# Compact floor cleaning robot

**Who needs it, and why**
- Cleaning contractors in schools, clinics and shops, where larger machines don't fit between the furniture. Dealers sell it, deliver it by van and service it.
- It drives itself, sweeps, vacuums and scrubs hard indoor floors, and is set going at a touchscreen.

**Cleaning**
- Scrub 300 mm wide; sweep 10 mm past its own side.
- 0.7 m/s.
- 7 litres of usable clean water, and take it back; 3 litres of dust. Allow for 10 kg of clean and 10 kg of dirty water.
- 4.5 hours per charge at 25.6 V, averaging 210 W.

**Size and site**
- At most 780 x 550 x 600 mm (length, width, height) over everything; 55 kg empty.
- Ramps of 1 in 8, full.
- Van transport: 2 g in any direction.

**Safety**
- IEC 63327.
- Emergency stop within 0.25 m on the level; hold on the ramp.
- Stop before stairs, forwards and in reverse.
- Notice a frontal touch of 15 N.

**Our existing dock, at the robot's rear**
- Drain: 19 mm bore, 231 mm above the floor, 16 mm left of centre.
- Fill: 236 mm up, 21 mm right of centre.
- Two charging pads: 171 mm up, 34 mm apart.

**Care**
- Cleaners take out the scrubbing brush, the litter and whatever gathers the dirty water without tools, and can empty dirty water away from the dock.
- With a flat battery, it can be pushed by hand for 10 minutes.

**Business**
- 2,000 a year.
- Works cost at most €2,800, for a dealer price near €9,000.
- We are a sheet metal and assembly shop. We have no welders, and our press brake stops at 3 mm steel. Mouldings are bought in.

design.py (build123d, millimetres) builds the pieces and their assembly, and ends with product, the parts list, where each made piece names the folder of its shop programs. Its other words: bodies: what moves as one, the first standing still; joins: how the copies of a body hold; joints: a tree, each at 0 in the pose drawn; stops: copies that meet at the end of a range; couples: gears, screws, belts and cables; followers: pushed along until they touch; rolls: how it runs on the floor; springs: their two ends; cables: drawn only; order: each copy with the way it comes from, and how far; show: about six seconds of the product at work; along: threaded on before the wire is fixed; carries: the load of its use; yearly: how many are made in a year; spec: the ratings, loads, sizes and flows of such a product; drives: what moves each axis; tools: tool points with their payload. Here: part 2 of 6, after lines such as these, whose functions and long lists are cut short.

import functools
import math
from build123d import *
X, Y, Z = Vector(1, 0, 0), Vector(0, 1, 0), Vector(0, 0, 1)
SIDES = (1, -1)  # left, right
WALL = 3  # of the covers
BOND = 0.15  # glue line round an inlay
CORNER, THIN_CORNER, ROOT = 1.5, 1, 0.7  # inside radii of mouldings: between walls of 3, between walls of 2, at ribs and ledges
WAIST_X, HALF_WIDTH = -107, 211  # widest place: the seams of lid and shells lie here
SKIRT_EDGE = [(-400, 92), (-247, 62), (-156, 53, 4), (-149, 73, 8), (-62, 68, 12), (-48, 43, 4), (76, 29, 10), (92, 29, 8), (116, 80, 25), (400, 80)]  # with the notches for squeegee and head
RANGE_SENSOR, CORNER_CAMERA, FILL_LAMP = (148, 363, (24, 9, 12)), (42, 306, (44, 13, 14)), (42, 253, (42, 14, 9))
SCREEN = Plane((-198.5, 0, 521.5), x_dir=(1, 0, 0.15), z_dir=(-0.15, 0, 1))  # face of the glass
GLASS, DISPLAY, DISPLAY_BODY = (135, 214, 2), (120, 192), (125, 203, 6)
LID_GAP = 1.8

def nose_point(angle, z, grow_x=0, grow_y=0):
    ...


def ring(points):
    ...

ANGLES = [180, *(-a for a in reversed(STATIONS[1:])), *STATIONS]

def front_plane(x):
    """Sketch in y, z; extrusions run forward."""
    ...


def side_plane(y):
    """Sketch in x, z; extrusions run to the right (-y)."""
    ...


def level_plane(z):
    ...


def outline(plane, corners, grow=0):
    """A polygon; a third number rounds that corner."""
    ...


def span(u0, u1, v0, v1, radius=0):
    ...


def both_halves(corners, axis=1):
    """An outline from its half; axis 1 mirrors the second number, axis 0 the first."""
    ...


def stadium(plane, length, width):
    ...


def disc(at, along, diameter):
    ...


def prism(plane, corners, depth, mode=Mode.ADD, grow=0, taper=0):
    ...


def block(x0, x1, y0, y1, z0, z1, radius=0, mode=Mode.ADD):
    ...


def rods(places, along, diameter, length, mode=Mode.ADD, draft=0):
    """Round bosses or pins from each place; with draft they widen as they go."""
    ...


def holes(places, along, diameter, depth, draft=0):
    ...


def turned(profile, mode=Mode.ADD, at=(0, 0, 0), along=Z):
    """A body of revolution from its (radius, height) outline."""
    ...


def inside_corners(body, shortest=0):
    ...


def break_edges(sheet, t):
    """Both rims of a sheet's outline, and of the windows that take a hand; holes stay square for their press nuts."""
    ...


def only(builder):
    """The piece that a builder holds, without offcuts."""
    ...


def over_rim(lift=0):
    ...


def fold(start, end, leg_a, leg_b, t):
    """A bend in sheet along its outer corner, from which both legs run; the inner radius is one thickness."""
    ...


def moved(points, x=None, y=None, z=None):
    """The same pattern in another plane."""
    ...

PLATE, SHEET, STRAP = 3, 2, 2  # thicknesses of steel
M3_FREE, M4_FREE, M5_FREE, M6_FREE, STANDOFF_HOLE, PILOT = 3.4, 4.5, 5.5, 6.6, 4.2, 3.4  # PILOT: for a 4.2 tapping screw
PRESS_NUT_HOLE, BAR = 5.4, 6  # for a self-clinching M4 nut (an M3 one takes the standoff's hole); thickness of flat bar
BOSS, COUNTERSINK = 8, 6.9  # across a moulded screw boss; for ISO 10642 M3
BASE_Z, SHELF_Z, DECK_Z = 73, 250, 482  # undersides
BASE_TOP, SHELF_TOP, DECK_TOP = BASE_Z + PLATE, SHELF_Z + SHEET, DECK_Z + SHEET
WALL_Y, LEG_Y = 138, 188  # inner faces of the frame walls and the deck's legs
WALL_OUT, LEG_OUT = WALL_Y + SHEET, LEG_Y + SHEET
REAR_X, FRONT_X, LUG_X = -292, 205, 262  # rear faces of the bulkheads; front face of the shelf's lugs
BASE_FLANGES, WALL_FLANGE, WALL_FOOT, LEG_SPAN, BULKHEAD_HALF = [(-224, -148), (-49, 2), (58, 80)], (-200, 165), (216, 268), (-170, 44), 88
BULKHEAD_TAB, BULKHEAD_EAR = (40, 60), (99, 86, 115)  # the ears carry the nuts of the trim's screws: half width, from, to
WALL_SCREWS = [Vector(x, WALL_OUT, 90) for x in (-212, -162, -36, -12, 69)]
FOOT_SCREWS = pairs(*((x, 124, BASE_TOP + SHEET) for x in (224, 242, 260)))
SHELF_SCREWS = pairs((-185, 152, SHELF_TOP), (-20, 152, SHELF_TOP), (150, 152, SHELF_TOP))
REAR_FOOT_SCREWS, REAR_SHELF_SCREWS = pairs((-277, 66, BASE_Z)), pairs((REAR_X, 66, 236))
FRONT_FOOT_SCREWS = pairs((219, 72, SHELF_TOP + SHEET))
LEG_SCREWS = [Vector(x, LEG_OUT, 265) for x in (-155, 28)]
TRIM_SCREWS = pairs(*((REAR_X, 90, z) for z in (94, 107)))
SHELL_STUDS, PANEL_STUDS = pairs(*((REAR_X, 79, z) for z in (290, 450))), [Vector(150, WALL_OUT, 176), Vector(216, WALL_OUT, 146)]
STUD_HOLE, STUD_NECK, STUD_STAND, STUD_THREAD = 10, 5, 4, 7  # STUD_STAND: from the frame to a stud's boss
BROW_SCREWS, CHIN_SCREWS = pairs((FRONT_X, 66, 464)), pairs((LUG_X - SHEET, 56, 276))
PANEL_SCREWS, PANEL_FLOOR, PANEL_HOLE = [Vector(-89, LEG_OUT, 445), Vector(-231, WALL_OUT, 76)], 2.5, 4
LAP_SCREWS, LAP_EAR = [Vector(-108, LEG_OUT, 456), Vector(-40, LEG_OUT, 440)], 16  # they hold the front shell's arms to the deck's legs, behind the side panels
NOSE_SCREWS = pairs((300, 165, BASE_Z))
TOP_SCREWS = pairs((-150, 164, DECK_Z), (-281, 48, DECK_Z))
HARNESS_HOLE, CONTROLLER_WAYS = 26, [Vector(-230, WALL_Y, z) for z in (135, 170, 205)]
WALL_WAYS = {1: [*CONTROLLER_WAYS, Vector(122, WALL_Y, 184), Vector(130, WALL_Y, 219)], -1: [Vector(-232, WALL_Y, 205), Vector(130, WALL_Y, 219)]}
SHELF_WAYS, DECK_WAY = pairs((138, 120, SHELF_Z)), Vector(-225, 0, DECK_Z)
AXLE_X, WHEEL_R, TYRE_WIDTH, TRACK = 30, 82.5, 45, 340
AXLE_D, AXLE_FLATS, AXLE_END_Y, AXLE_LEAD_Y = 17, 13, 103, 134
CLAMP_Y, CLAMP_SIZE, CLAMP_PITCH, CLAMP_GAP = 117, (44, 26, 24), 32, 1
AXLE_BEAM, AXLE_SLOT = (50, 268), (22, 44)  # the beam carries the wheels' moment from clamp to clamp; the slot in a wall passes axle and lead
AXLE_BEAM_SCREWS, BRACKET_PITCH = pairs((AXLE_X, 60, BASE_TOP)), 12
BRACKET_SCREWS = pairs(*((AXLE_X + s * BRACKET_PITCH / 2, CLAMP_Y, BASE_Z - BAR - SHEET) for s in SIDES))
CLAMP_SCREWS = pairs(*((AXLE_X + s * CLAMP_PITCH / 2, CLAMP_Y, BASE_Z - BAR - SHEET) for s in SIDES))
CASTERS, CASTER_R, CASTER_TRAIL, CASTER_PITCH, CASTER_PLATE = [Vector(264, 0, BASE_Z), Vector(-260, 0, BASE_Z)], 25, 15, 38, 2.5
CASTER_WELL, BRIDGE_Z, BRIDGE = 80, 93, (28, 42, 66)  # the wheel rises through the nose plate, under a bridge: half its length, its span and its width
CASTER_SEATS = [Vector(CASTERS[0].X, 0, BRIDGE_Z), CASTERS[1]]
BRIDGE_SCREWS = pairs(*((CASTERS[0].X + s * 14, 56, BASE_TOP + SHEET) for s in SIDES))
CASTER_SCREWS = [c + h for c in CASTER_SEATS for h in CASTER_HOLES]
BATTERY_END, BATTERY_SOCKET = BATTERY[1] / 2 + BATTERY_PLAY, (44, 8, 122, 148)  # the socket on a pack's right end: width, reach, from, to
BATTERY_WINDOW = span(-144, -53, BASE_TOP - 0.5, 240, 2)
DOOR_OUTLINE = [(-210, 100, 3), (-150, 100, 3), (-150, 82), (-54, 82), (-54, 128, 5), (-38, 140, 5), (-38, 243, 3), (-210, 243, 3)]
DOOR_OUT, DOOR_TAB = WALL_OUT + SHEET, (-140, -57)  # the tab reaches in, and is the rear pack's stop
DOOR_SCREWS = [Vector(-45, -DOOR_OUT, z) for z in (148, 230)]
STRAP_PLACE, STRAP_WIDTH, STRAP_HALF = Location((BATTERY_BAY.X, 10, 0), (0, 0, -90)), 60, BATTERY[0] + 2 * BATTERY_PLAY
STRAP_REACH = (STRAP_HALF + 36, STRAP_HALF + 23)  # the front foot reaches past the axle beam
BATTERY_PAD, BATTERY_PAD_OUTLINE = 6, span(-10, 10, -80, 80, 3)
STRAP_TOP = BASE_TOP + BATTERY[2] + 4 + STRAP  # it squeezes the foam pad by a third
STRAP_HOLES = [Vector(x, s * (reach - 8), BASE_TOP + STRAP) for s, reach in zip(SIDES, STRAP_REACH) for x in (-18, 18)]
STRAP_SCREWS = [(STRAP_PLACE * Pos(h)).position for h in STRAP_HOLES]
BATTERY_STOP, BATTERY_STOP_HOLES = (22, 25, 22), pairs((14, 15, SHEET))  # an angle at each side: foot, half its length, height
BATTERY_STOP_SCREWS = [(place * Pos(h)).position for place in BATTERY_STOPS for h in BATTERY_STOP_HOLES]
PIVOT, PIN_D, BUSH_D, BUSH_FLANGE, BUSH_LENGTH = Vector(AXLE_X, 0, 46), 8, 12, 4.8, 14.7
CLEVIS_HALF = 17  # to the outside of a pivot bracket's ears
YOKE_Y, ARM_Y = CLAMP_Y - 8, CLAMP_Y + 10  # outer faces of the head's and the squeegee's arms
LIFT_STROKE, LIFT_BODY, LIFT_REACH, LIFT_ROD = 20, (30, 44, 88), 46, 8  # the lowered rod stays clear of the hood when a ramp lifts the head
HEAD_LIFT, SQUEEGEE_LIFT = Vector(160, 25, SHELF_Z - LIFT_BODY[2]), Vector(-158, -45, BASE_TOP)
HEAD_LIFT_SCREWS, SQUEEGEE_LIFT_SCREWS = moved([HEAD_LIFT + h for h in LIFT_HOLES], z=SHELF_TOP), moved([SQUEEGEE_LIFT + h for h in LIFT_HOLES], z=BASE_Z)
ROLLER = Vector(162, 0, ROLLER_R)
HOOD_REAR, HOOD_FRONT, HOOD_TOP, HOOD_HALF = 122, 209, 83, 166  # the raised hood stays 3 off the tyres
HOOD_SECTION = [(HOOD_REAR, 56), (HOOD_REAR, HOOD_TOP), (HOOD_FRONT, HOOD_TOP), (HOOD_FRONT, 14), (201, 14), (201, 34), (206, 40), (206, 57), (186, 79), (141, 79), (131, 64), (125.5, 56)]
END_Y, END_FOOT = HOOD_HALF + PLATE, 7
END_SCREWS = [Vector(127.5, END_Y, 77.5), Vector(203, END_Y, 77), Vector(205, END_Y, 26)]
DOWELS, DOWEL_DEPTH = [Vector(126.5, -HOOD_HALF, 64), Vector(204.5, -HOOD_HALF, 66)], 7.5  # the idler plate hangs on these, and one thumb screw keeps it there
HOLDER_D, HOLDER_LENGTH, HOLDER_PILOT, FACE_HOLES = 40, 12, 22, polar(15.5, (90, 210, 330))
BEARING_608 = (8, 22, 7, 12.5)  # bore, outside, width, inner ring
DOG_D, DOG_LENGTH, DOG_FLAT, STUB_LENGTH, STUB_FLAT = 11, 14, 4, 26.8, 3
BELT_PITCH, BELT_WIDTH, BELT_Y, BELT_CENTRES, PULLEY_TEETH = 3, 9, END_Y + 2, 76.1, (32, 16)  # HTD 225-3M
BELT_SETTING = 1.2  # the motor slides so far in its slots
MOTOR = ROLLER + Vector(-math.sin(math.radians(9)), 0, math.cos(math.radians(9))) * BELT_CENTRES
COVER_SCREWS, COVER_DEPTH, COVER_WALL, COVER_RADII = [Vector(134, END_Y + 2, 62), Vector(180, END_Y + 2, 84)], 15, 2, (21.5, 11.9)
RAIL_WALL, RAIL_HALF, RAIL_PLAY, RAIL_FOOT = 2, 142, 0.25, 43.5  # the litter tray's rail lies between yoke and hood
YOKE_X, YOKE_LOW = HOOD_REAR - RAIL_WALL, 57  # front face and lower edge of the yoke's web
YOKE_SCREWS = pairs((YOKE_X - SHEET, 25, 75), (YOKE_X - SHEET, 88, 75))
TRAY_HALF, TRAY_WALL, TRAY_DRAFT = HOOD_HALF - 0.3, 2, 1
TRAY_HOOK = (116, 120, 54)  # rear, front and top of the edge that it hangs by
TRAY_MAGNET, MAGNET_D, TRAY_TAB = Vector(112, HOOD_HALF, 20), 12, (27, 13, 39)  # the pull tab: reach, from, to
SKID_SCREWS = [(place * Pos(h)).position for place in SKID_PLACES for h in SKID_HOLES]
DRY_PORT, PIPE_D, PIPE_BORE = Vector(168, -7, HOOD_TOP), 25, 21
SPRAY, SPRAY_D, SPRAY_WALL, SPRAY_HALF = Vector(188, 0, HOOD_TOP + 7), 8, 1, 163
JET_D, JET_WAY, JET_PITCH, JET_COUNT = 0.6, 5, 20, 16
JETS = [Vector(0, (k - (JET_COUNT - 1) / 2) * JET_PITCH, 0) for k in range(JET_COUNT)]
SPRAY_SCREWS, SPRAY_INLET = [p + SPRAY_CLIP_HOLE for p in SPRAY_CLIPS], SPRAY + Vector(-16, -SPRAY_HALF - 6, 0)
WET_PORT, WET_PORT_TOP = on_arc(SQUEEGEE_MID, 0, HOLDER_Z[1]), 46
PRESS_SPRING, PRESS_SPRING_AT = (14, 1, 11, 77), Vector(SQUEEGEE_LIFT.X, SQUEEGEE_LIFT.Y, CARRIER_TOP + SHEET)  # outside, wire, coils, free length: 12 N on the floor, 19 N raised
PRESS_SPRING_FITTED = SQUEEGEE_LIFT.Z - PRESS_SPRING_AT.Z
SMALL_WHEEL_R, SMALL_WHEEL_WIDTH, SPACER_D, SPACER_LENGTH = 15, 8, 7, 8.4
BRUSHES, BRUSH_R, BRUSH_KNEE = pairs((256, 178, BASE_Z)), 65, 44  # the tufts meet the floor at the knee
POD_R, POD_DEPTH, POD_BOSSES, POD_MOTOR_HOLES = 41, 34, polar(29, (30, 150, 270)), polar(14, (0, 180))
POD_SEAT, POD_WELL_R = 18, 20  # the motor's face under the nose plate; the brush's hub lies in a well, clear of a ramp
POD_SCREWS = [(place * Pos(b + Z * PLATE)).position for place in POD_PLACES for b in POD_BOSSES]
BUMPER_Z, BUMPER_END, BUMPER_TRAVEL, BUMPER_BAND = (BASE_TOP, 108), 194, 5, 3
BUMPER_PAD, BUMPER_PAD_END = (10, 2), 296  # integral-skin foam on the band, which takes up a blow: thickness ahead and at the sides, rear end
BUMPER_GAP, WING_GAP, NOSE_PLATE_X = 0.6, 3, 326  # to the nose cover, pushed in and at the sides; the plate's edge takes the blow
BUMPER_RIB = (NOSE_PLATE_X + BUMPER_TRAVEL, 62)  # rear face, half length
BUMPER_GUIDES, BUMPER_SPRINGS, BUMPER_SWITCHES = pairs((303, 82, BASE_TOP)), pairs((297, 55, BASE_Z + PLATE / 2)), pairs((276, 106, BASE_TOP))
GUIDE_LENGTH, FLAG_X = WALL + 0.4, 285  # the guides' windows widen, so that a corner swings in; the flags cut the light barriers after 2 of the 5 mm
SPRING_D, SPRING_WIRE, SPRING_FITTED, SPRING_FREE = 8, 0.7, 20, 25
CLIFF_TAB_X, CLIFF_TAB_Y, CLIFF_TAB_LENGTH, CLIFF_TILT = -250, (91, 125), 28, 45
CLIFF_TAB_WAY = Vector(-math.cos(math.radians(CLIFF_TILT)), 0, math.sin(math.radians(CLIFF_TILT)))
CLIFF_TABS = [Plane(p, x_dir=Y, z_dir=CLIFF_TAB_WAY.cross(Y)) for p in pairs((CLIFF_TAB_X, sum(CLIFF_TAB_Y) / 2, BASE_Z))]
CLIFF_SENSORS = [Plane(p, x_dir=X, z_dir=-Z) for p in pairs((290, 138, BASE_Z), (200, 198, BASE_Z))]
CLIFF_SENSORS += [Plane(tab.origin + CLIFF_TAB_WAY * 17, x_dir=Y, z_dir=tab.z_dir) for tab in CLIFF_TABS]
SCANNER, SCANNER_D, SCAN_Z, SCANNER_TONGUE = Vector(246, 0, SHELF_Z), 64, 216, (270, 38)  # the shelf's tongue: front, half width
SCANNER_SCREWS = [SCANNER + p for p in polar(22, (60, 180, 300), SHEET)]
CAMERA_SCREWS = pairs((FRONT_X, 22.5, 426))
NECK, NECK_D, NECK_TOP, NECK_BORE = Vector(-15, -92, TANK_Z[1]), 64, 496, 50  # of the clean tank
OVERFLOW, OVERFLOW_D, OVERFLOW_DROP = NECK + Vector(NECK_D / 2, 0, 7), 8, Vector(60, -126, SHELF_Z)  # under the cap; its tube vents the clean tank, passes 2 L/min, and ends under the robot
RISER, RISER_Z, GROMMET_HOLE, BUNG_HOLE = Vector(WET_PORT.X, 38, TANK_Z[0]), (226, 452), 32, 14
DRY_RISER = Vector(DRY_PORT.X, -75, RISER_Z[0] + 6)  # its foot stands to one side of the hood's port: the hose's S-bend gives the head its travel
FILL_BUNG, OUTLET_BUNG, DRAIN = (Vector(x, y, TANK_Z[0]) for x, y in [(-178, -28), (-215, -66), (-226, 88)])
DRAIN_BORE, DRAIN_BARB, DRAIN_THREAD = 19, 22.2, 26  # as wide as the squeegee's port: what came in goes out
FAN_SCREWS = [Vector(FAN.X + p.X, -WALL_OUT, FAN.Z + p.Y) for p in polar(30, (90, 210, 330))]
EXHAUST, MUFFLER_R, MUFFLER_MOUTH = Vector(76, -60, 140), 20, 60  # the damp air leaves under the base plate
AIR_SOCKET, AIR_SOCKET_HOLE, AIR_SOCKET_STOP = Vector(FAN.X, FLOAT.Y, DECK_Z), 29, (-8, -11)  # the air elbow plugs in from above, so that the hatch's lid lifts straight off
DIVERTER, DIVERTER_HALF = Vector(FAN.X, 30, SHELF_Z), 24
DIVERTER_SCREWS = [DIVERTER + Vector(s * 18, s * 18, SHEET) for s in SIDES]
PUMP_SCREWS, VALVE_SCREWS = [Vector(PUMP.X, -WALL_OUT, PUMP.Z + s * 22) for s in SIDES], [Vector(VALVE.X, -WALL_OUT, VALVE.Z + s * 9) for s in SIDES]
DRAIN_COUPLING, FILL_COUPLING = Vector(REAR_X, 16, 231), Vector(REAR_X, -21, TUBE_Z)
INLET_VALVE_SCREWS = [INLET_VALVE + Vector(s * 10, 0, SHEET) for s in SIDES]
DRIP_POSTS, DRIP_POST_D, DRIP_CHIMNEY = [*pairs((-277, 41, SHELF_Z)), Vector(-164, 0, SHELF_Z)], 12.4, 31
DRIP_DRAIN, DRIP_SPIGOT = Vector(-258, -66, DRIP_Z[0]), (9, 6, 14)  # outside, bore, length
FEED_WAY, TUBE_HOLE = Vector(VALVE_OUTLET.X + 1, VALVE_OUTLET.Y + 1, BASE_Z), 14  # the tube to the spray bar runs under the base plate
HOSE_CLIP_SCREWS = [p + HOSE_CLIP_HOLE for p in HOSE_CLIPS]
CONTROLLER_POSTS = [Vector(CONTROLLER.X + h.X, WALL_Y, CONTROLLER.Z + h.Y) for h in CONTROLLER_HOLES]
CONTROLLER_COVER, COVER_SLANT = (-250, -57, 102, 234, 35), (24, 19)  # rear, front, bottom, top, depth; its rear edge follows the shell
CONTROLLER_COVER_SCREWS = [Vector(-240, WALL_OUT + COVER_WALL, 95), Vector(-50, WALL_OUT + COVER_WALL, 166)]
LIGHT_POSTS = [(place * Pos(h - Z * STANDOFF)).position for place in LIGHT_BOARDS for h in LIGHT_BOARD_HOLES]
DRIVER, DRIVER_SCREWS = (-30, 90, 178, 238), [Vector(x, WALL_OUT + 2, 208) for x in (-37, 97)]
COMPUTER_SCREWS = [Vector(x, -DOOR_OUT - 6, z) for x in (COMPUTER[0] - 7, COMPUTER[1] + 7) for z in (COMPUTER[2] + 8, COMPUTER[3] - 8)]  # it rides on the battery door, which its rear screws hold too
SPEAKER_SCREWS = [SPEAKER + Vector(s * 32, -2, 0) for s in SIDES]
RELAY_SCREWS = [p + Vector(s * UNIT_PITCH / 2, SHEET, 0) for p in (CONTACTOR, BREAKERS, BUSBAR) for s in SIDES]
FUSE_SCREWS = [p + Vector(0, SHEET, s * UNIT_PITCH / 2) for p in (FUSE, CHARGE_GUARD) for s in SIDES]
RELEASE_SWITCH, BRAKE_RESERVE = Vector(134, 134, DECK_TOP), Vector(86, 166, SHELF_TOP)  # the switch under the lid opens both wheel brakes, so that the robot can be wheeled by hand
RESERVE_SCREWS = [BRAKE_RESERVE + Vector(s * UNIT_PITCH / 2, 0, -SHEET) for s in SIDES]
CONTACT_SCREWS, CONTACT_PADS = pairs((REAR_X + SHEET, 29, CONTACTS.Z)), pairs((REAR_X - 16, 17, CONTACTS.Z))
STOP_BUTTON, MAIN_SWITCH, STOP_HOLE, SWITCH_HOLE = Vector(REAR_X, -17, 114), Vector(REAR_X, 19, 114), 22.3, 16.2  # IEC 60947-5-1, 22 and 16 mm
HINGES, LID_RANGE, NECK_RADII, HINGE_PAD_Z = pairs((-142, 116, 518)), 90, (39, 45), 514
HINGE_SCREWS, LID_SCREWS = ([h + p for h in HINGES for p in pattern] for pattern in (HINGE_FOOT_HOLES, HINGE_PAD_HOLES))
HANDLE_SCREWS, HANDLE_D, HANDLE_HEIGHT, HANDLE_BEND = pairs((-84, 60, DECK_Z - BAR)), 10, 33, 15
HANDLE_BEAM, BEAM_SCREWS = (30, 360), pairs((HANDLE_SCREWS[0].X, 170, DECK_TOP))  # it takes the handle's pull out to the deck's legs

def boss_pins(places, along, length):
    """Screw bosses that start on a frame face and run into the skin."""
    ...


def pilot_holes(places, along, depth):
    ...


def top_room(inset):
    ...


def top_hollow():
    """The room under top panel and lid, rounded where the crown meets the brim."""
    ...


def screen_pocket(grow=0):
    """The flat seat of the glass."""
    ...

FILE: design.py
def make_top_panel():
    with BuildPart() as panel:
        add(top_room(0))
        add(over_rim(0.1), mode=Mode.INTERSECT)
        feet = moved(TOP_SCREWS, z=DECK_TOP)
        add(top_hollow() - [screen_pocket(WALL), *boss_pins(feet, Z, 45)], mode=Mode.SUBTRACT)
        block(WAIST_X - LID_GAP / 2, 400, -300, 300, 400, 600, mode=Mode.SUBTRACT)
        fillet(inside_corners(panel.part, 50), CORNER)
        add(boss_pins(feet, Z, 19))
        pilot_holes(feet[:2], Z, 31)
        pilot_holes(feet[2:], Z, 24)
        add(screen_pocket(), mode=Mode.SUBTRACT)
        length, width, _ = DISPLAY_BODY
        extrude(outline(SCREEN.offset(-10), span(-length / 2 + 1, length / 2 + 1, -width / 2, width / 2, 1), 1), 12, dir=Z, mode=Mode.SUBTRACT)
    return only(panel)


def make_lid():
    with BuildPart() as lid:
        add(top_room(0))
        add(over_rim(0.1), mode=Mode.INTERSECT)
        block(-400, WAIST_X + LID_GAP / 2, -300, 300, 400, 600, mode=Mode.SUBTRACT)
        feet = moved(LID_SCREWS, z=HINGE_PAD_Z)
        ribs = [Solid.make_loft([outline(level_plane(z), span(x - w, x + w, -130, 130)).wire() for z, w in ((532, 0.7), (546, 0.9))]) for x in (-20, 50, 120)]
        ribs += [Solid.make_loft([outline(level_plane(z), span(-96 - w, 40 + w, h.Y - w, h.Y + w)).wire() for z, w in ((522, 0.7), (546, 1.05))]) for h in HINGES]
        add(top_hollow() - [*boss_pins(feet, Z, 30), *ribs], mode=Mode.SUBTRACT)
        pilot_holes(feet, Z, 15)
    return only(lid)


def bumper_plan(grow, lean, pad=(0, 0)):
    """The solid inside the bumper's band, which leans by so much over its height."""
    levels, ahead, aside = ((BUMPER_Z[0] - 1, grow), (BUMPER_Z[1] + 1, grow + lean)), BUMPER_TRAVEL + BUMPER_GAP + pad[0], WING_GAP + pad[1]
    return Solid.make_loft([ring(moved([nose_point(a, 80, ahead + g, aside + g) for a in ANGLES], z=z)) for z, g in levels], ruled=True)


def make_bumper():
    low, high = BUMPER_Z
    with BuildPart() as bumper:
        add(bumper_plan(BUMPER_BAND, -0.5))
        prism(side_plane(300), [(BUMPER_END, low), (400, low), (400, high), (BUMPER_END + 6, high, 16)], 600, Mode.INTERSECT)
        flange = Solid.extrude(outline(level_plane(low - 2), both_halves([(306, 66, 3), (294, 72, 3), (294, 114, 4), (400, 114)])).face(), Z * (WALL + 2))
        add(bumper_plan(0, 0.5) - flange, mode=Mode.SUBTRACT)
        fillet(inside_corners(bumper.part, 10), CORNER)
        for x, y, _ in BUMPER_GUIDES:  # at rest the springs centre each window's apex on its spacer
            r, front = SPACER_D / 2 + 0.05, x + BUMPER_TRAVEL + 1
            prism(level_plane(low), [(x - 2 * r, y, r), *((front + r, y + s * (front + 3 * r - x) * math.tan(math.radians(30)), r) for s in SIDES)], WALL, Mode.SUBTRACT)
        under = Plane((0, 0, low), x_dir=X, z_dir=-Z)
        for spring in BUMPER_SPRINGS:
            end = spring.X + SPRING_FITTED
            block(290, end, spring.Y - 4.5, spring.Y + 4.5, low, low + WALL, mode=Mode.SUBTRACT)
            prism(under, span(end, end + 3, -spring.Y - 4, -spring.Y + 4), 6, taper=0.5)
        rib, half = BUMPER_RIB  # it ends the travel on the nose plate's edge; the radius on that side is sunk into the flange
        prism(side_plane(half), [(rib, low - PLATE), (rib + WALL, low - PLATE), (rib + WALL, low, CORNER), (rib + 2 * WALL, low), (rib + 2 * WALL, low + 1), (rib, low + 1)], 2 * half)
        prism(side_plane(half), [(rib, low - 1), (rib, low + ROOT, ROOT), (rib - 2, low + ROOT, ROOT), (rib - 5, low - 1)], 2 * half, Mode.SUBTRACT)
        for switch in BUMPER_SWITCHES:
            prism(level_plane(low + WALL), span(FLAG_X, 304, switch.Y - 1, switch.Y + 1), 7, taper=1)  # flag for the light barrier
    return only(bumper)


def make_bumper_pad():
    low, high = BUMPER_Z
    with BuildPart() as pad:
        add(bumper_plan(BUMPER_BAND, -1.2, BUMPER_PAD))
        block(BUMPER_PAD_END, 400, -300, 300, low, high, mode=Mode.INTERSECT)
        fillet([e for e in pad.faces().sort_by(Axis.Z)[-1].edges() if e.geom_type != GeomType.LINE], 2.5)
        add(bumper_plan(BUMPER_BAND + BOND, -0.5), mode=Mode.SUBTRACT)
    return only(pad)


def pod_room(inset):
    """The bowl, with the well in its floor."""
    seat_z, floor = inset - POD_SEAT - WALL, inset - POD_DEPTH
    return revolved([(0, seat_z), (POD_WELL_R + inset, seat_z, CORNER + inset), (POD_WELL_R + inset + 0.3, floor, CORNER + WALL - inset), (POD_R - 1.5 - inset, floor, 9 - inset), (POD_R - inset, 0), (0, 0)])


def make_brush_pod():
    with BuildPart() as pod:
        add(pod_room(0))
        add(pod_room(WALL) - boss_pins(POD_BOSSES, -Z, POD_DEPTH), mode=Mode.SUBTRACT)
        pilot_holes(POD_BOSSES, -Z, POD_DEPTH - 4)
        holes([(0, 0, -POD_SEAT)], -Z, 12.4, WALL)
        holes(moved(POD_MOTOR_HOLES, z=-POD_SEAT), -Z, M3_FREE, WALL)
    return only(pod)


# ================================================================ frame
def countersinks(places, along):
    for p in places:
        turned([(0, 0), (COUNTERSINK / 2, 0), (M3_FREE / 2, (COUNTERSINK - M3_FREE) / 2), (M3_FREE / 2, PLATE), (0, PLATE)], Mode.SUBTRACT, p, along)


def sensor_windows(planes):
    for plane in planes:
        extrude(stadium(plane, *(v + 2 * BOND for v in RANGE_SENSOR[2][:2])), -PLATE, mode=Mode.SUBTRACT)


def make_base_plate(brushed=True):
    edge, (inner, outer), setback = WALL_Y - 2 * PLATE, CLIFF_TAB_Y, 2 * PLATE * math.tan(math.radians(CLIFF_TILT / 2))
    root = CLIFF_TAB_X + setback
    with BuildPart() as plate:
        prism(level_plane(BASE_Z), both_halves([(BASE_FLANGES[-1][1], edge), (root, edge, 3), (root, inner), (root + PLATE, inner), (root + PLATE, inner - PLATE), (REAR_X - 2, inner - PLATE, 5)]), PLATE)
        for s, tab in zip(SIDES, CLIFF_TABS):
            fold((CLIFF_TAB_X, s * inner, BASE_Z), (CLIFF_TAB_X, s * outer, BASE_Z), X, CLIFF_TAB_WAY, PLATE)
            half, up = (outer - inner) / 2, tab.y_dir.dot(CLIFF_TAB_WAY)
            prism(tab.offset(-PLATE), both_halves([(half, up * setback), (half, up * CLIFF_TAB_LENGTH, 3)], 0), PLATE)
            for x0, x1 in BASE_FLANGES:
                fold((x0, s * WALL_Y, BASE_Z), (x1, s * WALL_Y, BASE_Z), Y * -s, Z, PLATE)
                block(x0, x1, s * WALL_Y, s * (WALL_Y - PLATE), BASE_Z + 2 * PLATE, 98)
            holes(moved(WALL_SCREWS, y=s * WALL_Y), Y * -s, PRESS_NUT_HOLE, PLATE)
        holes(moved(CASTER_SCREWS[4:] + STRAP_SCREWS + BATTERY_STOP_SCREWS, z=BASE_Z), Z, PRESS_NUT_HOLE, PLATE)
        holes(moved(CLAMP_SCREWS, z=BASE_Z), Z, M6_FREE, PLATE)
        holes(SQUEEGEE_LIFT_SCREWS + REAR_FOOT_SCREWS, Z, M4_FREE, PLATE)
        holes(moved([FEED_WAY, DRIP_DRAIN], z=BASE_Z), Z, TUBE_HOLE, PLATE)
        holes(moved([SQUEEGEE_LIFT], z=BASE_Z), Z, 18, PLATE)
        holes(moved([WET_PORT], z=BASE_Z), Z, 46, PLATE)
        extrude(stadium(Plane((EXHAUST.X + 10, EXHAUST.Y, BASE_Z)), 2 * MUFFLER_R + 23, 2 * MUFFLER_R + 3), PLATE, mode=Mode.SUBTRACT)
        countersinks(AXLE_BEAM_SCREWS, -Z)
        sensor_windows(CLIFF_SENSORS[4:])
        if brushed:
            break_edges(plate.part, PLATE)
    return plate.part


def make_nose_plate(brushed=True):
    with BuildPart() as plate:
        prism(level_plane(BASE_Z), both_halves([(214, 190, 3), (184, 190, 3), (184, 206, 3), (216, 206, 20), (290, 199.5, 20), (316, 160, 40), (NOSE_PLATE_X, 70, 60)]), PLATE)
        holes(moved(BRIDGE_SCREWS + FOOT_SCREWS + BUMPER_GUIDES, z=BASE_Z), Z, PRESS_NUT_HOLE, PLATE)
        holes(CASTERS[:1], Z, CASTER_WELL, PLATE)
        holes(moved(BUMPER_SWITCHES, z=BASE_Z), Z, 3, PLATE)
        holes(moved(POD_SCREWS + NOSE_SCREWS, z=BASE_Z), Z, M4_FREE, PLATE)
        holes(BRUSHES, Z, 39, PLATE)
        sensor_windows(CLIFF_SENSORS[:4])
        for x, y, _ in BUMPER_SPRINGS:  # a window with a tongue that guides the spring
            prism(level_plane(BASE_Z), [(x, y + 4.5), (x + 24, y + 4.5), (x + 24, y - 4.5), (x, y - 4.5), (x, y - 2.5), (x + 13, y - 2.5, 1), (x + 13, y + 2.5, 1), (x, y + 2.5)], PLATE, Mode.SUBTRACT)
        if brushed:
            break_edges(plate.part, PLATE)
    return plate.part


def frame_wall(s, brushed, press_nuts, free_m4, standoffs, window=None):
    """A side wall of the frame; its arch spans the roller head, and takes a blow on the nose."""
    top, foot, inner, outer = SHELF_Z - 2 * SHEET, BASE_TOP + 2 * SHEET, s * WALL_Y, s * WALL_OUT
    with BuildPart() as wall:
        prism(side_plane(max(inner, outer)), [(-255, 66, 5), (100, 66, 5), (100, 140, 15), (118, 158, 15), (160, 158, 60), (WALL_FOOT[0], 116, 20), (WALL_FOOT[0], foot), (WALL_FOOT[1], foot),
                                              (WALL_FOOT[1], 108, 10), (247, 130, 20), (232, 198, 20), (180, 204, 12), (178, top, 5), (-255, top, 5)], SHEET)
        fold((WALL_FLANGE[0], inner, SHELF_Z), (WALL_FLANGE[1], inner, SHELF_Z), -Z, Y * s, SHEET)
        block(*WALL_FLANGE, s * (WALL_Y + 2 * SHEET), s * 160, SHELF_Z - SHEET, SHELF_Z)
        fold((WALL_FOOT[0], outer, BASE_TOP), (WALL_FOOT[1], outer, BASE_TOP), Z, Y * -s, SHEET)
        block(*WALL_FOOT, s * (WALL_OUT - 2 * SHEET), s * 116, BASE_TOP, BASE_TOP + SHEET)
        holes([p for p in SHELF_SCREWS if p.Y * s > 0], -Z, PRESS_NUT_HOLE, 2 * SHEET)
        holes([p for p in FOOT_SCREWS if p.Y * s > 0], -Z, M4_FREE, SHEET)
        for places, size in ((WALL_SCREWS + free_m4, M4_FREE), (press_nuts, PRESS_NUT_HOLE), (standoffs + PANEL_SCREWS[1:], STANDOFF_HOLE), (WALL_WAYS[s], HARNESS_HOLE), (PANEL_STUDS, STUD_HOLE)):
            holes(moved(places, y=inner), Y * s, size, SHEET)
        if window:
            prism(side_plane(max(inner, outer)), window, SHEET, Mode.SUBTRACT)
        width, height = AXLE_SLOT
        extrude(stadium(Plane((AXLE_X, inner, WHEEL_R + (height - width) / 2), x_dir=Z, z_dir=Y * s), height, width), SHEET, mode=Mode.SUBTRACT)
        if brushed:
            break_edges(wall.part, SHEET)
    return wall.part


def make_left_wall(brushed=True):
    return frame_wall(1, brushed, DRIVER_SCREWS + CONTROLLER_COVER_SCREWS, RELAY_SCREWS, CONTROLLER_POSTS)


def make_right_wall(brushed=True):
    return frame_wall(-1, brushed, COMPUTER_SCREWS[:2] + DOOR_SCREWS + SPEAKER_SCREWS, FAN_SCREWS + PUMP_SCREWS + VALVE_SCREWS + FUSE_SCREWS, [], BATTERY_WINDOW)


def make_battery_door():
    foot = DOOR_OUTLINE[2][1] - 2 * SHEET
    with BuildPart() as door:
        prism(side_plane(-WALL_OUT), DOOR_OUTLINE, SHEET)
        fold((DOOR_TAB[0], -DOOR_OUT, foot), (DOOR_TAB[1], -DOOR_OUT, foot), Z, Y, SHEET)
        block(*DOOR_TAB, 2 * SHEET - DOOR_OUT, -BATTERY_END, foot, foot + SHEET)
        for places, size in ((DOOR_SCREWS + COMPUTER_SCREWS[:2], M4_FREE), (COMPUTER_SCREWS[2:], PRESS_NUT_HOLE), (VALVE_SCREWS, 9)):
            holes(moved(places, y=-DOOR_OUT), Y, size, SHEET)
    return door.part


def make_shelf():
    edge, rear, front = LEG_Y - 2 * SHEET, REAR_X + 3 * SHEET, LUG_X - 2 * SHEET
    with BuildPart() as shelf:
        prism(level_plane(SHELF_Z), both_halves([(*SCANNER_TONGUE, 6), (front, SCANNER_TONGUE[1]), (front, 72), (182, 158, 20), (100, edge, 20), (-200, edge, 20), (-262, 134, 20), (rear, 84)]), SHEET)
        for s in SIDES:
            fold((LEG_SPAN[0], s * LEG_Y, SHELF_Z), (LEG_SPAN[1], s * LEG_Y, SHELF_Z), Y * -s, Z, SHEET)
            block(*LEG_SPAN, s * LEG_Y, s * (LEG_Y - SHEET), SHELF_Z + 2 * SHEET, 273)
            holes(moved(LEG_SCREWS, y=s * LEG_Y), Y * -s, PRESS_NUT_HOLE, SHEET)
            fold((REAR_X + SHEET, s * 50, SHELF_TOP), (REAR_X + SHEET, s * 80, SHELF_TOP), X, -Z, SHEET)
            block(REAR_X + SHEET, REAR_X + 2 * SHEET, s * 50, s * 80, 228, SHELF_TOP - 2 * SHEET)
            fold((LUG_X, s * 44, SHELF_Z), (LUG_X, s * 68, SHELF_Z), -X, Z, SHEET)
            block(LUG_X - SHEET, LUG_X, s * 44, s * 68, SHELF_Z + 2 * SHEET, 285)
        holes(REAR_SHELF_SCREWS, X, PRESS_NUT_HOLE, 2 * SHEET)
        holes(CHIN_SCREWS, X, M4_FREE, SHEET)
        for places, size in ((FRONT_FOOT_SCREWS + DRIP_POSTS, PRESS_NUT_HOLE), (SHELF_SCREWS + HEAD_LIFT_SCREWS + DIVERTER_SCREWS + SCANNER_SCREWS + INLET_VALVE_SCREWS + RESERVE_SCREWS, M4_FREE),
                             ([RISER, FILL_BUNG, OUTLET_BUNG], 42), ([DIVERTER, AIR_SOCKET], 28), ([DRY_RISER], 33), ([OVERFLOW_DROP], TUBE_HOLE), (SHELF_WAYS, HARNESS_HOLE)):
            holes(moved(places, z=SHELF_Z), Z, size, SHEET)
        extrude(stadium(Plane((DRAIN.X, DRAIN.Y - 7, SHELF_Z), x_dir=Y, z_dir=Z), 56, 42), SHEET, mode=Mode.SUBTRACT)
    return shelf.part


def bulkhead(x, foot_z):
    """An upright plate with two feet, and two tabs that enter the deck."""
    prism(front_plane(x), both_halves([(BULKHEAD_HALF, foot_z + 2 * SHEET), (BULKHEAD_HALF, DECK_Z, 3), (BULKHEAD_TAB[1], DECK_Z), (BULKHEAD_TAB[1] - 0.5, DECK_TOP + 2, 1),
                                       (BULKHEAD_TAB[0] + 0.5, DECK_TOP + 2, 1), (BULKHEAD_TAB[0], DECK_Z)], 0), SHEET)
    for s in SIDES:
        fold((x, s * 46, foot_z), (x, s * BULKHEAD_HALF, foot_z), Z, X, SHEET)
        block(x + 2 * SHEET, x + 23, s * 46, s * BULKHEAD_HALF, foot_z, foot_z + SHEET)


def make_rear_bulkhead():
    with BuildPart() as plate:
        bulkhead(REAR_X, BASE_TOP)
        half, low, high = BULKHEAD_EAR
        prism(front_plane(REAR_X), span(-half, half, low, high, 4), SHEET)
        holes(moved(REAR_FOOT_SCREWS, z=BASE_TOP), Z, PRESS_NUT_HOLE, SHEET)
        for places, size in ((REAR_SHELF_SCREWS + CONTACT_SCREWS, M4_FREE), (TRIM_SCREWS, STANDOFF_HOLE), (SHELL_STUDS, STUD_HOLE), (CONTACT_PADS, 13),
                             ([FILL_COUPLING, MAIN_SWITCH], SWITCH_HOLE), ([STOP_BUTTON], STOP_HOLE), ([DRAIN_COUPLING], DRAIN_THREAD + 0.2)):
            holes(moved(places, x=REAR_X), X, size, SHEET)
        prism(front_plane(REAR_X), span(-55, 55, 295, 445, 12), SHEET, Mode.SUBTRACT)
    return plate.part


def make_front_bulkhead():
    with BuildPart() as plate:
        bulkhead(FRONT_X, SHELF_TOP)
        holes(FRONT_FOOT_SCREWS, -Z, M4_FREE, SHEET)
        for places, size in ((BROW_SCREWS, M4_FREE), (CAMERA_SCREWS, M3_FREE), (CHIN_SCREWS, 18)):
            holes(moved(places, x=FRONT_X), X, size, SHEET)
        prism(front_plane(FRONT_X), span(-60, 60, 300, 400, 12), SHEET, Mode.SUBTRACT)
    return plate.part

def make_deck():
    edge = LEG_OUT - 2 * SHEET
    with BuildPart() as deck:
        prism(level_plane(DECK_Z), both_halves([(214, 78, 15), (150, 152, 40), (70, edge, 30), (-195, edge, 30), (-272, 128, 40), (-300, 70, 10)]), SHEET)
        for s in SIDES:
            fold((LEG_SPAN[0], s * LEG_OUT, DECK_TOP), (LEG_SPAN[1], s * LEG_OUT, DECK_TOP), Y * -s, -Z, SHEET)
            leg = side_plane(max(s * LEG_Y, s * LEG_OUT))
            prism(leg, [(LEG_SPAN[0], DECK_Z - SHEET), (LEG_SPAN[0], 256, 5), (LEG_SPAN[1], 256, 5), (LEG_SPAN[1], DECK_Z - SHEET)], SHEET)
            prism(leg, span(LEG_SPAN[0] + 25, LEG_SPAN[1] - 25, 280, 430, 12), SHEET, Mode.SUBTRACT)
            holes(moved(LEG_SCREWS, y=s * LEG_Y), Y * s, M4_FREE, SHEET)
            holes(moved(PANEL_SCREWS[:1] + LAP_SCREWS, y=s * LEG_Y), Y * s, STANDOFF_HOLE, SHEET)
            for x in (REAR_X, FRONT_X):
                block(x - 0.3, x + SHEET + 0.3, s * (BULKHEAD_TAB[0] - 0.4), s * (BULKHEAD_TAB[1] + 0.4), DECK_Z, DECK_TOP, mode=Mode.SUBTRACT)
        for x, y, _ in HINGES:
            block(x - 2, x + 38, y - 5, y + 5, DECK_Z, DECK_TOP, 3, Mode.SUBTRACT)
        for corners in (dust_rim(-DUST_LID_EDGE - 1), hatch_rim(-3)):
            prism(level_plane(DECK_Z), corners, SHEET, Mode.SUBTRACT)
        for places, size in ((HINGE_SCREWS + HOSE_CLIP_SCREWS, PRESS_NUT_HOLE), (TOP_SCREWS + BEAM_SCREWS, M4_FREE), (HANDLE_SCREWS, M5_FREE), (LIGHT_POSTS, STANDOFF_HOLE),
                             ([NECK], NECK_D + 12), ([DECK_WAY], 70), ([AIR_SOCKET], AIR_SOCKET_HOLE), ([RELEASE_SWITCH], SWITCH_HOLE)):
            holes(moved(places, z=DECK_Z), Z, size, SHEET)
    return deck.part


def make_handle():
    (x, y, _), top = HANDLE_SCREWS[0], DECK_TOP + HANDLE_HEIGHT
    with BuildPart() as handle:
        with BuildLine():
            FilletPolyline((x, -y, DECK_TOP), (x, -y, top), (x, y, top), (x, y, DECK_TOP), radius=HANDLE_BEND)
        sweep(disc((x, -y, DECK_TOP), Z, HANDLE_D))
        holes(moved(HANDLE_SCREWS, z=DECK_TOP), Z, 5, 12)
    return handle.part


def cross_bar(x, top, size):
    width, length = size
    block(x - width / 2, x + width / 2, -length / 2, length / 2, top - BAR, top)


def make_handle_beam():
    with BuildPart() as beam:
        cross_bar(HANDLE_SCREWS[0].X, DECK_Z, HANDLE_BEAM)
        holes(HANDLE_SCREWS, Z, M5_FREE, BAR)
        holes(moved(BEAM_SCREWS, z=DECK_Z), -Z, 4, BAR)
    return beam.part


def make_axle_beam():
    with BuildPart() as beam:
        cross_bar(AXLE_X, BASE_Z, AXLE_BEAM)
        holes(moved(CLAMP_SCREWS, z=BASE_Z), -Z, M6_FREE, BAR)
        holes(moved(AXLE_BEAM_SCREWS + BRACKET_SCREWS, z=BASE_Z), -Z, 3, BAR)
    return beam.part


def hat(x0, x1, half, reaches, top):
    """A sheet that bridges from foot to foot, on the base or the nose plate."""
    block(x0, x1, STRAP - half, half - STRAP, top - STRAP, top)
    for s, reach in zip(SIDES, reaches):
        fold((x0, s * (half + STRAP), top), (x1, s * (half + STRAP), top), Y * -s, -Z, STRAP)
        block(x0, x1, s * half, s * (half + STRAP), BASE_TOP + 2 * STRAP, top - 2 * STRAP)
        fold((x0, s * half, BASE_TOP), (x1, s * half, BASE_TOP), Z, Y * s, STRAP)
        block(x0, x1, s * (half + 2 * STRAP), s * reach, BASE_TOP, BASE_TOP + STRAP)


def make_battery_strap():
    """Its legs are the packs' front and rear stops."""
    with BuildPart() as strap:
        hat(-STRAP_WIDTH / 2, STRAP_WIDTH / 2, STRAP_HALF, STRAP_REACH, STRAP_TOP)
        holes(STRAP_HOLES, -Z, M4_FREE, STRAP)
    return strap.part


def make_battery_stop():
    foot, half, height = BATTERY_STOP
    with BuildPart() as stop:
        block(2 * SHEET, foot, -half, half, 0, SHEET)
        fold((0, -half, 0), (0, half, 0), Z, X, SHEET)
        prism(front_plane(0), both_halves([(half, 2 * SHEET), (half, height, 3)], 0), SHEET)
        holes(BATTERY_STOP_HOLES, -Z, M4_FREE, SHEET)
    return stop.part


def make_battery_pad():
    with BuildPart() as foam:
        prism(Plane.XY, BATTERY_PAD_OUTLINE, BATTERY_PAD)
    return foam.part


def make_caster_bridge():
    (length, half, reach), centre = BRIDGE, CASTER_SEATS[0]
    with BuildPart() as bridge:
        hat(centre.X - length, centre.X + length, half, (reach, reach), BRIDGE_Z + STRAP)
        holes([centre], Z, 23, STRAP)
        holes(moved(CASTER_SCREWS[:4], z=BRIDGE_Z), Z, PRESS_NUT_HOLE, STRAP)
        holes(BRIDGE_SCREWS, -Z, M4_FREE, STRAP)
    return bridge.part


def controller_room(inset):
    (x0, x1, z0, z1, depth), (along, down) = CONTROLLER_COVER, COVER_SLANT
    with BuildPart() as room:
        extrude(outline(side_plane(WALL_OUT), span(x0 + inset, x1 - inset, z0 + inset, z1 - inset)), depth - inset, dir=Y, taper=1)
        top = WALL_OUT + depth
        prism(level_plane(z0), [(x0, top - down), (x0 + along, top), (x0, top)], z1 - z0, Mode.SUBTRACT, inset)
        fillet(room.edges() - room.edges().group_by(Axis.Y)[0], THIN_CORNER + COVER_WALL - inset)
    return room.part


def make_controller_cover():
    """It shuts the board off from the wheel well; the leads leave through the wall."""
    with BuildPart() as cover:
        add(controller_room(0))
        for p, inward in zip(moved(CONTROLLER_COVER_SCREWS, y=WALL_OUT), (Z, -X)):
            extrude(stadium(Plane(p + inward * 6, x_dir=inward, z_dir=Y), 24, 12), COVER_WALL)
        add(controller_room(COVER_WALL), mode=Mode.SUBTRACT)
        holes(CONTROLLER_COVER_SCREWS, -Y, M4_FREE, COVER_WALL)
    return cover.part


CLAMP_SECTION = both_halves([(AXLE_D / 2 + 0.05, AXLE_FLATS - CLAMP_GAP), (AXLE_D / 2 + 0.05, 0), (CLAMP_SIZE[0] / 2, 0), (CLAMP_SIZE[0] / 2, CLAMP_SIZE[2] - 1.5), (CLAMP_SIZE[0] / 2 - 1.5, CLAMP_SIZE[2])], 0)


def make_axle_clamp():
    """A saddle that stands clear of the base, so that its screws squeeze the axle's flats."""
    _, width, height = CLAMP_SIZE
    with BuildPart() as clamp:
        prism(side_plane(width / 2), CLAMP_SECTION, width)
        holes([(s * CLAMP_PITCH / 2, 0, 0) for s in SIDES], Z, 6, height)
    return clamp.part


def make_pivot_bracket():
    drop = BASE_Z - BAR - PIVOT.Z
    with BuildPart() as bracket:
        block(-24, 24, 2 * SHEET - CLEVIS_HALF, CLEVIS_HALF - 2 * SHEET, -SHEET, 0)
        for s in SIDES:
            fold((-24, s * CLEVIS_HALF, 0), (24, s * CLEVIS_HALF, 0), Y * -s, -Z, SHEET)
            prism(side_plane(max(s * CLEVIS_HALF, s * (CLEVIS_HALF - SHEET))), both_halves([(24, -2 * SHEET), (24, -12, 4), (8, -drop - 10, 8)], 0), SHEET)
        holes([(s * CLAMP_PITCH / 2, 0, 0) for s in SIDES], -Z, M6_FREE, SHEET)
        holes([(s * BRACKET_PITCH / 2, 0, 0) for s in SIDES], -Z, M3_FREE, SHEET)
        holes([(0, -CLEVIS_HALF, -drop)], Y, PIN_D + 0.2, 2 * CLEVIS_HALF)
    return bracket.part


PIN_GRIP, PIN_GROOVE = 2 * CLEVIS_HALF + 0.8, (6, 0.8)  # the groove takes a DIN 6799 clip
PIN_PROFILE = [(0, -2), (5.6, -2), (6, -1.6), (6, 0), (PIN_D / 2 - 0.06, 0), (PIN_D / 2 - 0.06, PIN_GRIP + 2.3), (PIN_D / 2 - 0.76, PIN_GRIP + 3), (0, PIN_GRIP + 3)]
BUSH_PROFILE = [(PIN_D / 2, 0), (8, 0), (8, BUSH_FLANGE), (BUSH_D / 2 + 0.04, BUSH_FLANGE), (BUSH_D / 2 + 0.04, BUSH_LENGTH - 0.6), (BUSH_D / 2 - 0.56, BUSH_LENGTH), (PIN_D / 2, BUSH_LENGTH)]


def make_pivot_pin():
    with BuildPart() as pin:
        turned(PIN_PROFILE)
        turned(span(PIN_GROOVE[0] / 2, PIN_D, PIN_GRIP, PIN_GRIP + PIN_GROOVE[1]), Mode.SUBTRACT)
    return pin.part


def make_pivot_bush():
    with BuildPart() as bush:
        turned(BUSH_PROFILE)
    return bush.part


def spacer_profile(length):
    return span(2.1, SPACER_D / 2, 0, length)


def make_wheel_spacer():
    with BuildPart() as spacer:
        turned(spacer_profile(SPACER_LENGTH))
    return spacer.part


def make_guide_spacer():
    with BuildPart() as spacer:
        turned(spacer_profile(GUIDE_LENGTH))
    return spacer.part


def make_squeegee_spring():
    outside, wire, _, _ = PRESS_SPRING
    with BuildPart() as spring:
        turned(span(outside / 2 - wire, outside / 2, 0, PRESS_SPRING_FITTED))
    return spring.part


def make_bumper_spring():
    with BuildPart() as spring:
        turned(span(SPRING_D / 2 - SPRING_WIRE, SPRING_D / 2, 0, SPRING_FITTED))
    return spring.part


# ================================================================ roller head
def face_screws(centre, side):
    """The three screws round a bearing holder or the motor's pilot."""
    return [Vector(centre.X + p.X, side * END_Y, centre.Z - side * p.Y) for p in FACE_HOLES]


def make_roller_hood():
    with BuildPart() as hood:
        prism(side_plane(HOOD_HALF), HOOD_SECTION, 2 * HOOD_HALF)
        holes(moved(END_SCREWS, y=HOOD_HALF), -Y, 4, 10)
        holes(moved(END_SCREWS[2:], y=-HOOD_HALF), Y, 4, 10)
        holes(DOWELS, Y, 4, DOWEL_DEPTH)
        holes(moved(YOKE_SCREWS, x=HOOD_REAR), X, 4, 11)
        holes([Vector(SPRAY.X, p.Y, HOOD_TOP) for p in JETS], -Z, JET_WAY, 12)
        holes(moved(SPRAY_SCREWS, z=HOOD_TOP), -Z, 4, 8)
        holes([DRY_PORT], -Z, PIPE_D - 2, 8)
    return hood.part


def end_plate(side, edge):
    prism(side_plane(max(side * HOOD_HALF, side * END_Y)), [(HOOD_FRONT + 1, END_FOOT, 4), *edge], PLATE)
    holes(moved([ROLLER], y=side * END_Y), Y * -side, HOLDER_PILOT + 0.2, PLATE)
    countersinks(face_screws(ROLLER, side), Y * -side)
    holes(moved(SKID_SCREWS[:2], y=side * END_Y), Y * -side, 3, PLATE)


def make_drive_plate():
    with BuildPart() as plate:
        end_plate(1, [(HOOD_FRONT + 1, HOOD_TOP + 1, 4), (186, 94, 10), (170, MOTOR.Z + 22, 16), (126, MOTOR.Z + 22, 16), (HOOD_REAR, HOOD_TOP + 1), (HOOD_REAR, 56, 20), (100, 20, 10), (100, END_FOOT, 4)])
        holes(END_SCREWS, -Y, M4_FREE, PLATE)
        holes([TRAY_MAGNET], Y, MAGNET_D + 0.1, PLATE)
        for p, size in [(MOTOR + Y * END_Y, 22.2), *((p, M3_FREE) for p in face_screws(MOTOR, 1))]:
            extrude(stadium(Plane(p, x_dir=MOTOR - ROLLER, z_dir=-Y), size + BELT_SETTING, size), PLATE, mode=Mode.SUBTRACT)
        holes(moved(COVER_SCREWS, y=END_Y), -Y, 3, PLATE)
    return plate.part


def make_idler_plate():
    """It passes the side panel's notch and the nose plate's ear when it is pulled straight off, and leaves the litter tray's way open."""
    rear, top, step = HOOD_REAR - 1, SKIRT_EDGE[-1][1] - 2, BASE_Z - 2
    with BuildPart() as plate:
        end_plate(-1, [(HOOD_FRONT + 1, step, 2), (182, step, 3), (176, top, 5), (130, top, 14), (rear, 65, 3), (rear, 30.5, 5), (131.5, 13, 5), (137, END_FOOT, 3)])
        holes(moved([*DOWELS, END_SCREWS[2]], y=-HOOD_HALF), -Y, 4.3, PLATE)
    return plate.part


def make_head_yoke():
    """Two arms to the pivots, and a fork for the lift."""
    web, tab, (x, y, _) = YOKE_X - SHEET, HEAD_LIFT.Z - LIFT_REACH, HEAD_LIFT
    edge, low = YOKE_Y - 2 * SHEET, YOKE_LOW
    with BuildPart() as yoke:
        prism(front_plane(web), [(-edge, low), (edge, low), (edge, 84), (y + 36, 84, 5), (y + 26, tab - SHEET), (y - 26, tab - SHEET), (y - 36, 84, 5), (-edge, 84)], SHEET)
        for s in SIDES:
            fold((YOKE_X, s * YOKE_Y, low), (YOKE_X, s * YOKE_Y, 84), Y * -s, -X, SHEET)
            prism(side_plane(max(s * YOKE_Y, s * (YOKE_Y - SHEET))), [(web - SHEET, low), (web - SHEET, 84), (102, 84, 5), (84, 59, 10), (PIVOT.X - 11, PIVOT.Z + 11, 10),
                                                                      (PIVOT.X - 11, PIVOT.Z - 11, 10), (60, PIVOT.Z - 11, 20), (100, low, 5)], SHEET)
        fold((web, y - 26, tab + SHEET), (web, y + 26, tab + SHEET), -Z, X, SHEET)
        prism(level_plane(tab), [(web + 2 * SHEET, y - 26), (x + 14, y - 14, 3), (x + 14, y - 5), (x - 8, y - 5, 4), (x - 8, y + 5, 4), (x + 14, y + 5), (x + 14, y + 14, 3), (web + 2 * SHEET, y + 26)], SHEET)
        holes(YOKE_SCREWS, X, M4_FREE, SHEET)
        holes(moved([PIVOT], y=-YOKE_Y), Y, BUSH_D, 2 * YOKE_Y)
    return yoke.part


def rail_section():
    """A leg for the yoke's screws, and a channel with a ledge that the tray's hook rests on."""
    (rear, front, top), play = TRAY_HOOK, RAIL_PLAY
    back, jaw, roof, ledge = rear - play, rear + TRAY_WALL + play, top + 2 * play, top - TRAY_WALL
    return [(HOOD_REAR, HOOD_TOP), (YOKE_X, HOOD_TOP), (YOKE_X, roof + RAIL_WALL), (back - RAIL_WALL, roof + RAIL_WALL), (back - RAIL_WALL, RAIL_FOOT), (back, RAIL_FOOT), (back, roof),
            (front + play, roof), (front + play, ledge), (jaw + 0.4, ledge), (jaw, ledge - 0.4), (jaw, RAIL_FOOT), (jaw + RAIL_WALL, RAIL_FOOT), (jaw + RAIL_WALL, ledge - 3), (HOOD_REAR, ledge - 2)]


def make_tray_rail():
    with BuildPart() as rail:
        prism(side_plane(RAIL_HALF), rail_section(), 2 * RAIL_HALF)
        holes(moved(YOKE_SCREWS, x=YOKE_X), X, M4_FREE, RAIL_WALL)
    return rail.part


HOLDER_OUTSIDE = [(HOLDER_D / 2 - 0.5, 0), (HOLDER_D / 2, 0.5), (HOLDER_D / 2, HOLDER_LENGTH), (HOLDER_PILOT / 2, HOLDER_LENGTH), (HOLDER_PILOT / 2, HOLDER_LENGTH + 2), (HOLDER_PILOT / 2 - 0.5, HOLDER_LENGTH + 2.5)]
SEAT_R, JOURNAL_R = BEARING_608[1] / 2 - 0.004, BEARING_608[0] / 2 + 0.004  # M7, m5
HOLDER_INSIDE = [(9, HOLDER_LENGTH + 2.5), (9, BEARING_608[2]), (SEAT_R, BEARING_608[2]), (SEAT_R, 0.5), (SEAT_R + 0.5, 0)]
STUB_PROFILE = [(0, -DOG_LENGTH), (DOG_D / 2 - 1, -DOG_LENGTH), (DOG_D / 2, 1 - DOG_LENGTH), (DOG_D / 2, 0), (JOURNAL_R, 0), (JOURNAL_R, STUB_LENGTH - 0.5), (JOURNAL_R - 0.5, STUB_LENGTH), (0, STUB_LENGTH)]
STUB_FLATS, STUB_THREAD = [(DOG_FLAT, -DOG_LENGTH, -1.5), (STUB_FLAT, 15, STUB_LENGTH)], 9  # distance from the axis, from, to
CAP_PROFILE = [(4.05, 0), (5.5, 0), (5.5, 9), (10, 9), (10, 19), (9, 20), (4.05, 20)]
STUB_D, STUB_HEIGHT = PIPE_D - 2, 18
HOSE_STUB_PROFILE = [(9.5, -4), (STUB_D / 2 - 0.5, -4), (STUB_D / 2 - 0.03, -3.5), (STUB_D / 2 - 0.03, 0), (PIPE_D / 2, 0), (PIPE_D / 2, STUB_HEIGHT - 1), (PIPE_D / 2 - 1, STUB_HEIGHT), (9.5, STUB_HEIGHT)]


def make_bearing_holder():
    with BuildPart() as holder:
        turned(HOLDER_OUTSIDE + HOLDER_INSIDE)
        holes(FACE_HOLES, Z, 3, HOLDER_LENGTH)
    return holder.part


def make_roller_stub():
    """Its flatted head is the roller's drive dog."""
    with BuildPart() as stub:
        turned(STUB_PROFILE)
        for flat, z0, z1 in STUB_FLATS:
            block(flat, DOG_D, -DOG_D, DOG_D, z0, z1, mode=Mode.SUBTRACT)
        holes([(0, 0, STUB_LENGTH)], -Z, 3, STUB_THREAD)
    return stub.part


def make_roller_bearing(ring):
    """0 is the inner ring with its row of balls, 1 the outer ring with their groove."""
    bore, outside, width, ring_d = BEARING_608
    r, face = ring_d / 2, (bore, outside)[ring] / 2
    return revolved([(face, 0), (face, width), (r, width), (r, width - 1.5), (r + 3, width - 1.5), (r + 3, 1.5), (r, 1.5), (r, 0)])


def make_idler_cap():
    with BuildPart() as cap:
        turned(CAP_PROFILE)
    return cap.part


def make_hose_stub():
    with BuildPart() as stub:
        turned(HOSE_STUB_PROFILE)
    return stub.part


def belt_loop(y, big, small):
    """The outline round both pulleys."""
    a, b = Vector(ROLLER.X, ROLLER.Z), Vector(MOTOR.X, MOTOR.Z)
    along = (b - a).normalized()
    lean = (big - small) / BELT_CENTRES
    left, right = (along * lean + Z.cross(along) * s * math.sqrt(1 - lean * lean) for s in SIDES)
    with BuildSketch(side_plane(y)) as sketch:
        with BuildLine():
            ThreePointArc(a + left * big, a - along * big, a + right * big)
            Line(a + right * big, b + right * small)
            ThreePointArc(b + right * small, b + along * small, b + left * small)
            Line(b + left * small, a + left * big)
        make_face()
    return sketch.sketch


def belt_room(inset):
    with BuildPart() as room:
        extrude(belt_loop(END_Y, *(r - inset for r in COVER_RADII)), COVER_DEPTH - inset, dir=Y, taper=1.5)
        fillet(room.edges().group_by(Axis.Y)[-1], THIN_CORNER + COVER_WALL - inset)
        rods([ROLLER + Y * END_Y], Y, 17 - 2 * inset, COVER_DEPTH + 2.5 - inset, draft=-1.5)  # over the roller pulley's screw
        fillet(room.edges(Select.NEW) + room.edges().group_by(Axis.Y)[-1], THIN_CORNER)
    return room.part


def make_belt_cover():
    with BuildPart() as cover:
        add(belt_room(0))
        for p in COVER_SCREWS:
            inward = (ROLLER + MOTOR) / 2 - Vector(p.X, 0, p.Z)
            extrude(stadium(Plane(Vector(p.X, END_Y, p.Z) + inward.normalized() * 8, x_dir=inward, z_dir=Y), 26, 10), 2)
        add(belt_room(COVER_WALL), mode=Mode.SUBTRACT)
        holes(COVER_SCREWS, -Y, M3_FREE, 2)
    return cover.part
